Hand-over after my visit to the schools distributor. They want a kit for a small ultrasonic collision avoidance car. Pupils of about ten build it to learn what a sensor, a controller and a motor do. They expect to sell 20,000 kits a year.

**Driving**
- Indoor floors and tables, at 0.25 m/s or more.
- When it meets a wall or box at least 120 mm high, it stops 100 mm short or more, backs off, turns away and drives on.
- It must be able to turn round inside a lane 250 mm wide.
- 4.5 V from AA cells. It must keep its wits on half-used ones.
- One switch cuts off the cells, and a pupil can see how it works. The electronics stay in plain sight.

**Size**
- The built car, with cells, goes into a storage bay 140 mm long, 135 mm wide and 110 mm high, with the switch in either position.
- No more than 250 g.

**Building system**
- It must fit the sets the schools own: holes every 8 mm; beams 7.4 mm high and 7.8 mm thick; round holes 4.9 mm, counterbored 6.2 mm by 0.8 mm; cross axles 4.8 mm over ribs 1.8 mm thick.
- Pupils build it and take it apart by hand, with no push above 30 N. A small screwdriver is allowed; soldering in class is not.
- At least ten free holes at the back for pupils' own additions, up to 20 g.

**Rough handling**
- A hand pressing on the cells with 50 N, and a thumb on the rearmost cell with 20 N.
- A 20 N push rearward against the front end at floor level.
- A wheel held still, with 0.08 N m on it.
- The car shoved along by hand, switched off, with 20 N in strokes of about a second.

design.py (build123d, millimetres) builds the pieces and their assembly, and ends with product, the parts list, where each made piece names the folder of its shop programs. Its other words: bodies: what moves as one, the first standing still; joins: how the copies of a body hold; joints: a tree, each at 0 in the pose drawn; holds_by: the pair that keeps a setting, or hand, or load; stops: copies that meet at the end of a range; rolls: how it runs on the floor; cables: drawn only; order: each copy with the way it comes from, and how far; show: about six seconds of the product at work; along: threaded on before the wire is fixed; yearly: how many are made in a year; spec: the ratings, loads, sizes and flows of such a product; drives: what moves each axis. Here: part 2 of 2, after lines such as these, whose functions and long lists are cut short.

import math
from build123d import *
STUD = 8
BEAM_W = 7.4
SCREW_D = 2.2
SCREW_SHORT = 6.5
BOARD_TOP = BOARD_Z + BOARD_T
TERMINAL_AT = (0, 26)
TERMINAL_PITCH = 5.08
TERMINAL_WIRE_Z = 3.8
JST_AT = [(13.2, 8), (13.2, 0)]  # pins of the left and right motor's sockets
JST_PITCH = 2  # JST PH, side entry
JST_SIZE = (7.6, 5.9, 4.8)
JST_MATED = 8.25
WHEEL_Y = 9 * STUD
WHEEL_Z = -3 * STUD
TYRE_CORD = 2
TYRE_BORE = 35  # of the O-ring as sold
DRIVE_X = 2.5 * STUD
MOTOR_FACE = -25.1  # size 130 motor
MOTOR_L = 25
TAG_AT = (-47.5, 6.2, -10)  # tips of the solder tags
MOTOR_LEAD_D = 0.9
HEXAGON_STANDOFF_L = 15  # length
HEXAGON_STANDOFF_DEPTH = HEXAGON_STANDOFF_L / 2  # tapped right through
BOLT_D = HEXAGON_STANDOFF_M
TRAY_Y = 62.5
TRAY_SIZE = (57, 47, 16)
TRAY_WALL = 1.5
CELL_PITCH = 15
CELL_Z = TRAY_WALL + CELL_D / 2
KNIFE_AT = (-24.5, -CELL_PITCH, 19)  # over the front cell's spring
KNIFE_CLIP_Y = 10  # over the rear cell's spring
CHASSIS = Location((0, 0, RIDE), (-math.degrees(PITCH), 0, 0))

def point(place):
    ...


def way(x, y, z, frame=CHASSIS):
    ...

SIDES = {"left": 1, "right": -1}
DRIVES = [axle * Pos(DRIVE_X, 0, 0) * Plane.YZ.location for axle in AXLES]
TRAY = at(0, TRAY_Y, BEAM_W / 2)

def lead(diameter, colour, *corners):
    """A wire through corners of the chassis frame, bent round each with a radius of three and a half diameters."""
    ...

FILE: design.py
def motor_lead(side, pole):
    """From the plug over the board's edge, down between the bushes, under the rails, and to a tag."""
    x, y = JST_AT[side < 0]
    x, y, z = x + JST_MATED, y + pole * JST_PITCH / 2, BOARD_TOP + JST_SIZE[2] / 2
    lane, level = STUD + side * 1.2 + pole * 0.6, -STUD - 1 + pole * 0.6
    tag = (side * (DRIVE_X + TAG_AT[2] + 0.6), WHEEL_Y + TAG_AT[0], WHEEL_Z + pole * TAG_AT[1])
    drop, turn = side * (2.2 + pole * 0.7), WHEEL_Y + MOTOR_FACE - MOTOR_L - 5
    route = [(x, y, z), (x + 3.3, y, z), (x + 3.3, y, z - 5.5), (x, lane, BEAM_W / 2), (x, lane, level), (drop, lane, level), (drop, turn, level), (drop, turn, tag[2]), (tag[0], turn, tag[2]), tag]
    return lead(MOTOR_LEAD_D, "red" if pole > 0 else "black", *route)


def battery_lead(side, start):
    """From the end of the tray along its wall, and round its front into the terminal."""
    x, high = side * (TRAY_SIZE[0] / 2 + 1.6), BOARD_TOP + TERMINAL_WIRE_Z
    front, pole = TRAY_Y - TRAY_SIZE[1] / 2 - 1.5, side * TERMINAL_PITCH / 2
    low = BEAM_W / 2 + 3
    route = [(x, *start), (x, start[0], low), (x, front - 3, low), (x, front - 3, high), (pole + side * 10, front, high), (pole, front, high), (pole, TERMINAL_AT[1], high)]
    return lead(1.1, "red" if side > 0 else "black", *route)


def made(folder, material, colour, **more):
    return {"folder": folder, "material": material, "finish": f"{colour} plastic", **more}


def bought(name, material, finish, grams, **more):
    return {"bought": name, "material": material, "finish": finish, "grams": grams, **more}


def put(names, direction, travel, frame=CHASSIS):
    return {"put": names, "from": way(*direction, frame), "travel": travel}


def both_sides(piece, travel, copies=((1,), (2,))):
    return [put([f"{piece}-{n}" for n in numbers], (side, 0, 0), travel) for side, numbers in zip(SIDES.values(), copies)]


GEAR_MOTOR = "TT gear motor 1:48, 3 to 6 V, one shaft; at 6 V 200 rpm, and 0.08 N m and 1 A stalled"
STALL_TORQUE = 0.08  # N m
SENSOR_UNIT = "ultrasonic ranging sensor module HC-SR04P, 3 to 5.5 V, 15 mA, 40 kHz"
TRAY_UNIT = "battery holder 3 x AA with knife switch and leads, 57 x 47 x 16, 4.5 V, 2 A"
TERMINAL_UNIT = "terminal block, 2 poles, pcb 5.08 mm, 300 V, 10 A"
GEAR_MOTOR_PARTS = ("Gear case", "Gear cover", "Output shaft", "Motor can", "Motor cap", "Motor tags", "Motor strap")

bodies, joints, drives, drive_joins, drive_groups = {"frame": []}, [], [], [], []
for n, (name, side) in enumerate(SIDES.items(), 1):
    drive, road = DRIVES[n - 1], f"{name} wheel"
    bodies[road] = [f"Output shaft-{n}", f"Adapter-{n}", f"Wheel-{n}", f"Tyre-{n}", f"Bush-{8 + n}"]
    joints.append({"name": road, "type": "hinge", "on": "frame", "moves": road, "at": point(drive), "axis": [1, 0, 0]})
    # Rated at a quarter of the stall torque at 6 V; peak and speed are what the three cells give.
    drives.append({"joint": road, "by": [f"Gear cover-{n}", f"Output shaft-{n}"], "rated": STALL_TORQUE / 4, "peak": 0.04, "speed": 900, "brake": False})
    drive_joins += [
        [f"Adapter-{n}", f"Output shaft-{n}", "press"],
        [f"Wheel-{n}", f"Adapter-{n}", "press"],
        [f"Tyre-{n}", f"Wheel-{n}", "press"],  # stretched over the rim into its groove
        [f"Bush-{8 + n}", f"Adapter-{n}", "press"],
        *[[f"{piece}-{n}", "Tie axle-3", "press"] for piece in ("Dark rail", "Grey rail", "Tail beam", "Motor holder")],
        [f"Motor holder-{n}", "Short axle-1", "press"],
        [f"Snap pin-{n}", "Dark rail-2", "snap"],  # the lips at its other end bear on the other dark rail
        [f"Tie axle-{n}", "Board block-1", "press"],
        [f"Motor socket-{n}", "Control board-1", "solder"],
        [f"Motor plug-{n}", f"Motor socket-{n}", "press"],  # held by its contacts and detents, and pulled by hand
    ]
    drive_groups += [
        {"group": f"{name} drive", "steps": [
            {"put": [*[f"{part}-{n}" for part in GEAR_MOTOR_PARTS], f"Case screw-{2 * n - 1}", f"Case screw-{2 * n}"]},
            put([f"Motor holder-{n}"], (1, 0, 0), 60, drive),
        ]},
        {"group": f"{name} tyred wheel", "steps": [{"put": [f"Wheel-{n}"]}, put([f"Tyre-{n}"], (side, 0, 0), 10)]},
    ]

product = {
    "name": "Ultrasonic collision avoidance car kit",
    "yearly": 20000,
    "pieces": {
        "Board block": made("board_block", "ABS", "#5f7a28"),
        "Tie axle": made("tie_axle", "acetal (POM)", "black"),
        "Short axle": made("short_axle", "acetal (POM)", "black"),
        "Dark rail": made("rail", "ABS", "#2e2f30"),
        "Grey rail": made("rail", "ABS", "#c4c5c6"),
        "Tail beam": made("tail", "ABS", "#c4c5c6"),
        "Nose": made("nose", "ABS", "#f0d460"),
        "Snap pin": made("snap_pin", "acetal (POM)", "#9a9c9e", flexible=True),
        "Bush": made("bush", "ABS", "#d02c34"),
        "Motor holder": made("motor_holder", "ABS", "#d8403e"),
        "Adapter": made("adapter", "acetal (POM)", "#d02c34"),
        "Wheel": made("wheel", "ABS", "#96989a"),
        "Control board": {"folder": "control_board", "material": "FR4", "finish": "#3fa864 plastic"},
        "Tyre": bought(f"O-ring {TYRE_BORE} x {TYRE_CORD}, NBR 70", "rubber NBR", "dark grey rubber", 0.45),
        "Gear case": bought(GEAR_MOTOR, "ABS", "#d4ac20 plastic", 5.2),
        "Gear cover": bought(GEAR_MOTOR, "ABS", "#d4ac20 plastic", 5.2),
        "Case screw": bought(GEAR_MOTOR, "steel", "zinc steel", 0.3),
        "Output shaft": bought(GEAR_MOTOR, "nylon", "white plastic", 0.8),
        "Motor can": bought(GEAR_MOTOR, "steel", "zinc steel", 16),
        "Motor cap": bought(GEAR_MOTOR, "nylon", "#4a4c4e plastic", 1),
        "Motor tags": bought(GEAR_MOTOR, "brass", "brass", 0.02),
        "Motor strap": bought(GEAR_MOTOR, "PC", "clear", 0.4, flexible=True),
        "Motor bolt": {"bought": "ISO7045 M3x30"},
        "Standoff": bought("hexagon standoff M3 x 15, female-female, 5.5 across flats, brass", "brass", "brass", 2.64, threads=[{"male": False, "d": BOLT_D, "pitch": 0.5, "from": [0, 0, end], "to": [0, 0, HEXAGON_STANDOFF_DEPTH]} for end in (0, HEXAGON_STANDOFF_L)]),
        "Board screw": {"bought": "TAPPING 2.2x6.5"},
        "Tray screw": bought("countersunk tapping screw ISO 7050 ST2.2 x 6.5", "steel", "zinc steel", 0.15, threads=[{"male": True, "d": SCREW_D, "pitch": -0.8, "from": [0, 0, -1], "to": [0, 0, -SCREW_SHORT]}]),
        "Battery tray": bought(TRAY_UNIT, "PP", "black plastic", 10),
        "Battery contacts": bought(TRAY_UNIT, "spring steel, nickel plated", "nickel", 3, flexible=True),  # only its springs and its clip bend
        "Knife": bought(TRAY_UNIT, "brass, nickel plated", "nickel", 0.6),
        "Cell": {"bought": "CELL AA", "finish": "#2a2a2c paint", "grams": 23},
        "Sensor socket": bought("socket strip with four spring contacts, 2.54 mm pitch, 8.5 mm high, 3 A", "PBT, with tinned bronze contacts", "light grey plastic", 0.2),
        "Terminal housing": bought(TERMINAL_UNIT, "PA66", "#3cc05a plastic", 1),
        "Terminal clamps": bought(TERMINAL_UNIT, "brass, tinned", "tin", 1.6),
        "Motor socket": bought("keyed connector JST S2B-PH-K, 2 poles, 2 A", "PA66, with tinned brass pins", "white plastic", 0.15),
        "Motor plug": bought("keyed plug JST PHR-2 with crimp contacts, 2 A", "PA66", "white plastic", 0.1),
        "Sensor board": bought(SENSOR_UNIT, "FR4", "#2458b4 plastic", 2.5),
        "Sensor cans": bought(SENSOR_UNIT, "aluminium", "aluminium", 4.6),
        "Sensor mesh": bought(SENSOR_UNIT, "aluminium", "#a8a8a8 paint", 0.1),
        "Sensor chips": bought(SENSOR_UNIT, "epoxy", "black plastic", 0.8),
        "Sensor pins": bought(SENSOR_UNIT, "brass, tinned", "tin", 0.18),
    },
    "bodies": {**bodies, "knife": ["Knife-1"]},
    "joins": [
        *drive_joins,
        *[[f"Bush-{n}", f"Tie axle-{2 - n % 2}", "press"] for n in range(1, 9)],
        *[[f"Cell-{n}", "Battery tray-1", "snap"] for n in (1, 2, 3)],
        ["Sensor socket-1", "Control board-1", "solder"],
        ["Terminal clamps-1", "Control board-1", "solder"],
        ["Sensor pins-1", "Sensor socket-1", "press"],  # held by contact springs, and pulled by hand
    ],
    "joints": [
        *joints,
        {"name": "switch", "type": "hinge", "on": "frame", "moves": "knife", "at": point(TRAY * Pos(KNIFE_AT)), "axis": [-1, 0, 0], "range": [0, 90], "holds_by": ["Knife-1", "Battery contacts-1"]},
    ],
    "stops": [
        {"joint": "switch", "at": 0, "between": ["Knife-1", "Battery tray-1"]},
        {"joint": "switch", "at": 90, "between": ["Knife-1", "Battery contacts-1"]},
    ],
    "drives": drives,
    "rolls": {"along": [0, -1, 0], "wheels": [["left wheel", "Tyre-1"], ["right wheel", "Tyre-2"]]},
    # Motor rail: 4.5 V from three AA cells, 1.3 A with both motors stalled, through the knife switch and two 26 AWG leads to terminal J1 and the 1.5 A resettable fuse F1.
    # The 5.6 V Zener diode D3 clamps the motor rail when the car is pushed by hand and its motors generate.
    # Logic rail: 5.1 V, 25 mA, from the step-up converter U2 (MT3608), which holds it while the motors pull the cells down.
    # The knife switch is the stop: it cuts the controller and both drives.
    # Left motor, 0.7 A stalled: MOSFETs Q2 to Q5 (4 A), each gate on its own pin of U1 (ATtiny404), socket J3, two 28 AWG leads.
    # Right motor, 0.7 A stalled: MOSFETs Q6 to Q9 likewise, socket J4, two 28 AWG leads.
    # U1 reads each motor's current on the shunt R2, and stops one that takes over 0.4 A for a second.
    # Ultrasonic module, 15 mA from the logic rail: plugged into J2, trigger and echo on U1. There are no brakes, encoders or fans.
    "cables": [
        battery_lead(1, (TRAY_Y + CELL_PITCH, BEAM_W / 2 + CELL_Z)),
        battery_lead(-1, (TRAY_Y + KNIFE_CLIP_Y, BEAM_W / 2 + TRAY_SIZE[2])),
        *[motor_lead(side, pole) for side in SIDES.values() for pole in (1, -1)],
    ],
    "order": [  # the leads are laid last
        *drive_groups,
        {"group": "controller", "steps": [
            {"put": ["Control board-1"]},
            put(["Sensor socket-1", "Motor socket-1", "Motor socket-2"], (0, 0, 1), 10),
            put(["Terminal housing-1", "Terminal clamps-1"], (0, 0, 1), 10),
        ]},
        {"put": ["Board block-1"]},
        put(["Tie axle-1", "Tie axle-2"], (1, 0, 0), 55),
        *both_sides("Dark rail", 40),
        put(["Nose-1"], (0, -1, 0), 30),
        put(["Snap pin-1", "Snap pin-2"], (1, 0, 0), 35),
        put(["Tie axle-3", "Short axle-1"], (1, 0, 0), 60),
        *both_sides("Bush", 30, ((1, 2), (3, 4))),
        *[put([f"@{name} drive"], (side, 0, 0), 40) for name, side in SIDES.items()],
        put(["Standoff-1"], (0, 1, 0), 15),
        *both_sides("Motor bolt", 35),
        *both_sides("Grey rail", 25),
        *both_sides("Bush", 15, ((5, 6), (7, 8))),
        *both_sides("Tail beam", 15),
        *both_sides("Adapter", 15),
        *[put([f"@{name} tyred wheel"], (side, 0, 0), 20) for name, side in SIDES.items()],
        *both_sides("Bush", 15, ((9,), (10,))),
        put(["Battery tray-1", "Battery contacts-1", "Knife-1"], (0, 0, 1), 50),
        put([f"Tray screw-{n}" for n in range(1, 5)], (0, 0, 1), 25),
        put(["@controller"], (0, 0, 1), 20),
        put(["Board screw-1", "Board screw-2"], (0, 0, 1), 20),
        put(["Motor plug-1", "Motor plug-2"], (1, 0, 0), 10),
        put(["Sensor board-1", "Sensor cans-1", "Sensor mesh-1", "Sensor mesh-2", "Sensor chips-1", "Sensor pins-1"], (0, 0, 1), 15),
        put(["Cell-1", "Cell-2", "Cell-3"], (0, 0, 1), 25),
    ],
    "show": [
        {"move": {"switch": 90}, "seconds": 0.8},
        {"move": {"roll": 200}, "seconds": 1.8},
        {"move": {"roll": 200}, "seconds": 0.4},
        {"move": {"roll": 130}, "seconds": 1},
        {"move": {"roll": 260}, "seconds": 1.4},
        {"move": {"switch": 0}, "seconds": 0.6},
    ],
    "spec": {
        "grams": 225,
        "volts": 4.5,
        "loads": [  # a hand on the cells, a thumb on the rear cell, a push against the nose, and the motors stalled
            {"on": "Battery tray-1", "newtons": 50, "way": [0, 0, -1]},
            {"on": "Battery tray-1", "newtons": 20, "way": [0, 0, -1], "at": point(TRAY * Pos(0, CELL_PITCH, TRAY_WALL))},
            {"on": "Nose-1", "newtons": 20, "way": [0, 1, 0]},
            *[{"joint": f"{name} wheel", "newton_metres": STALL_TORQUE} for name in SIDES],
        ],
    },
}
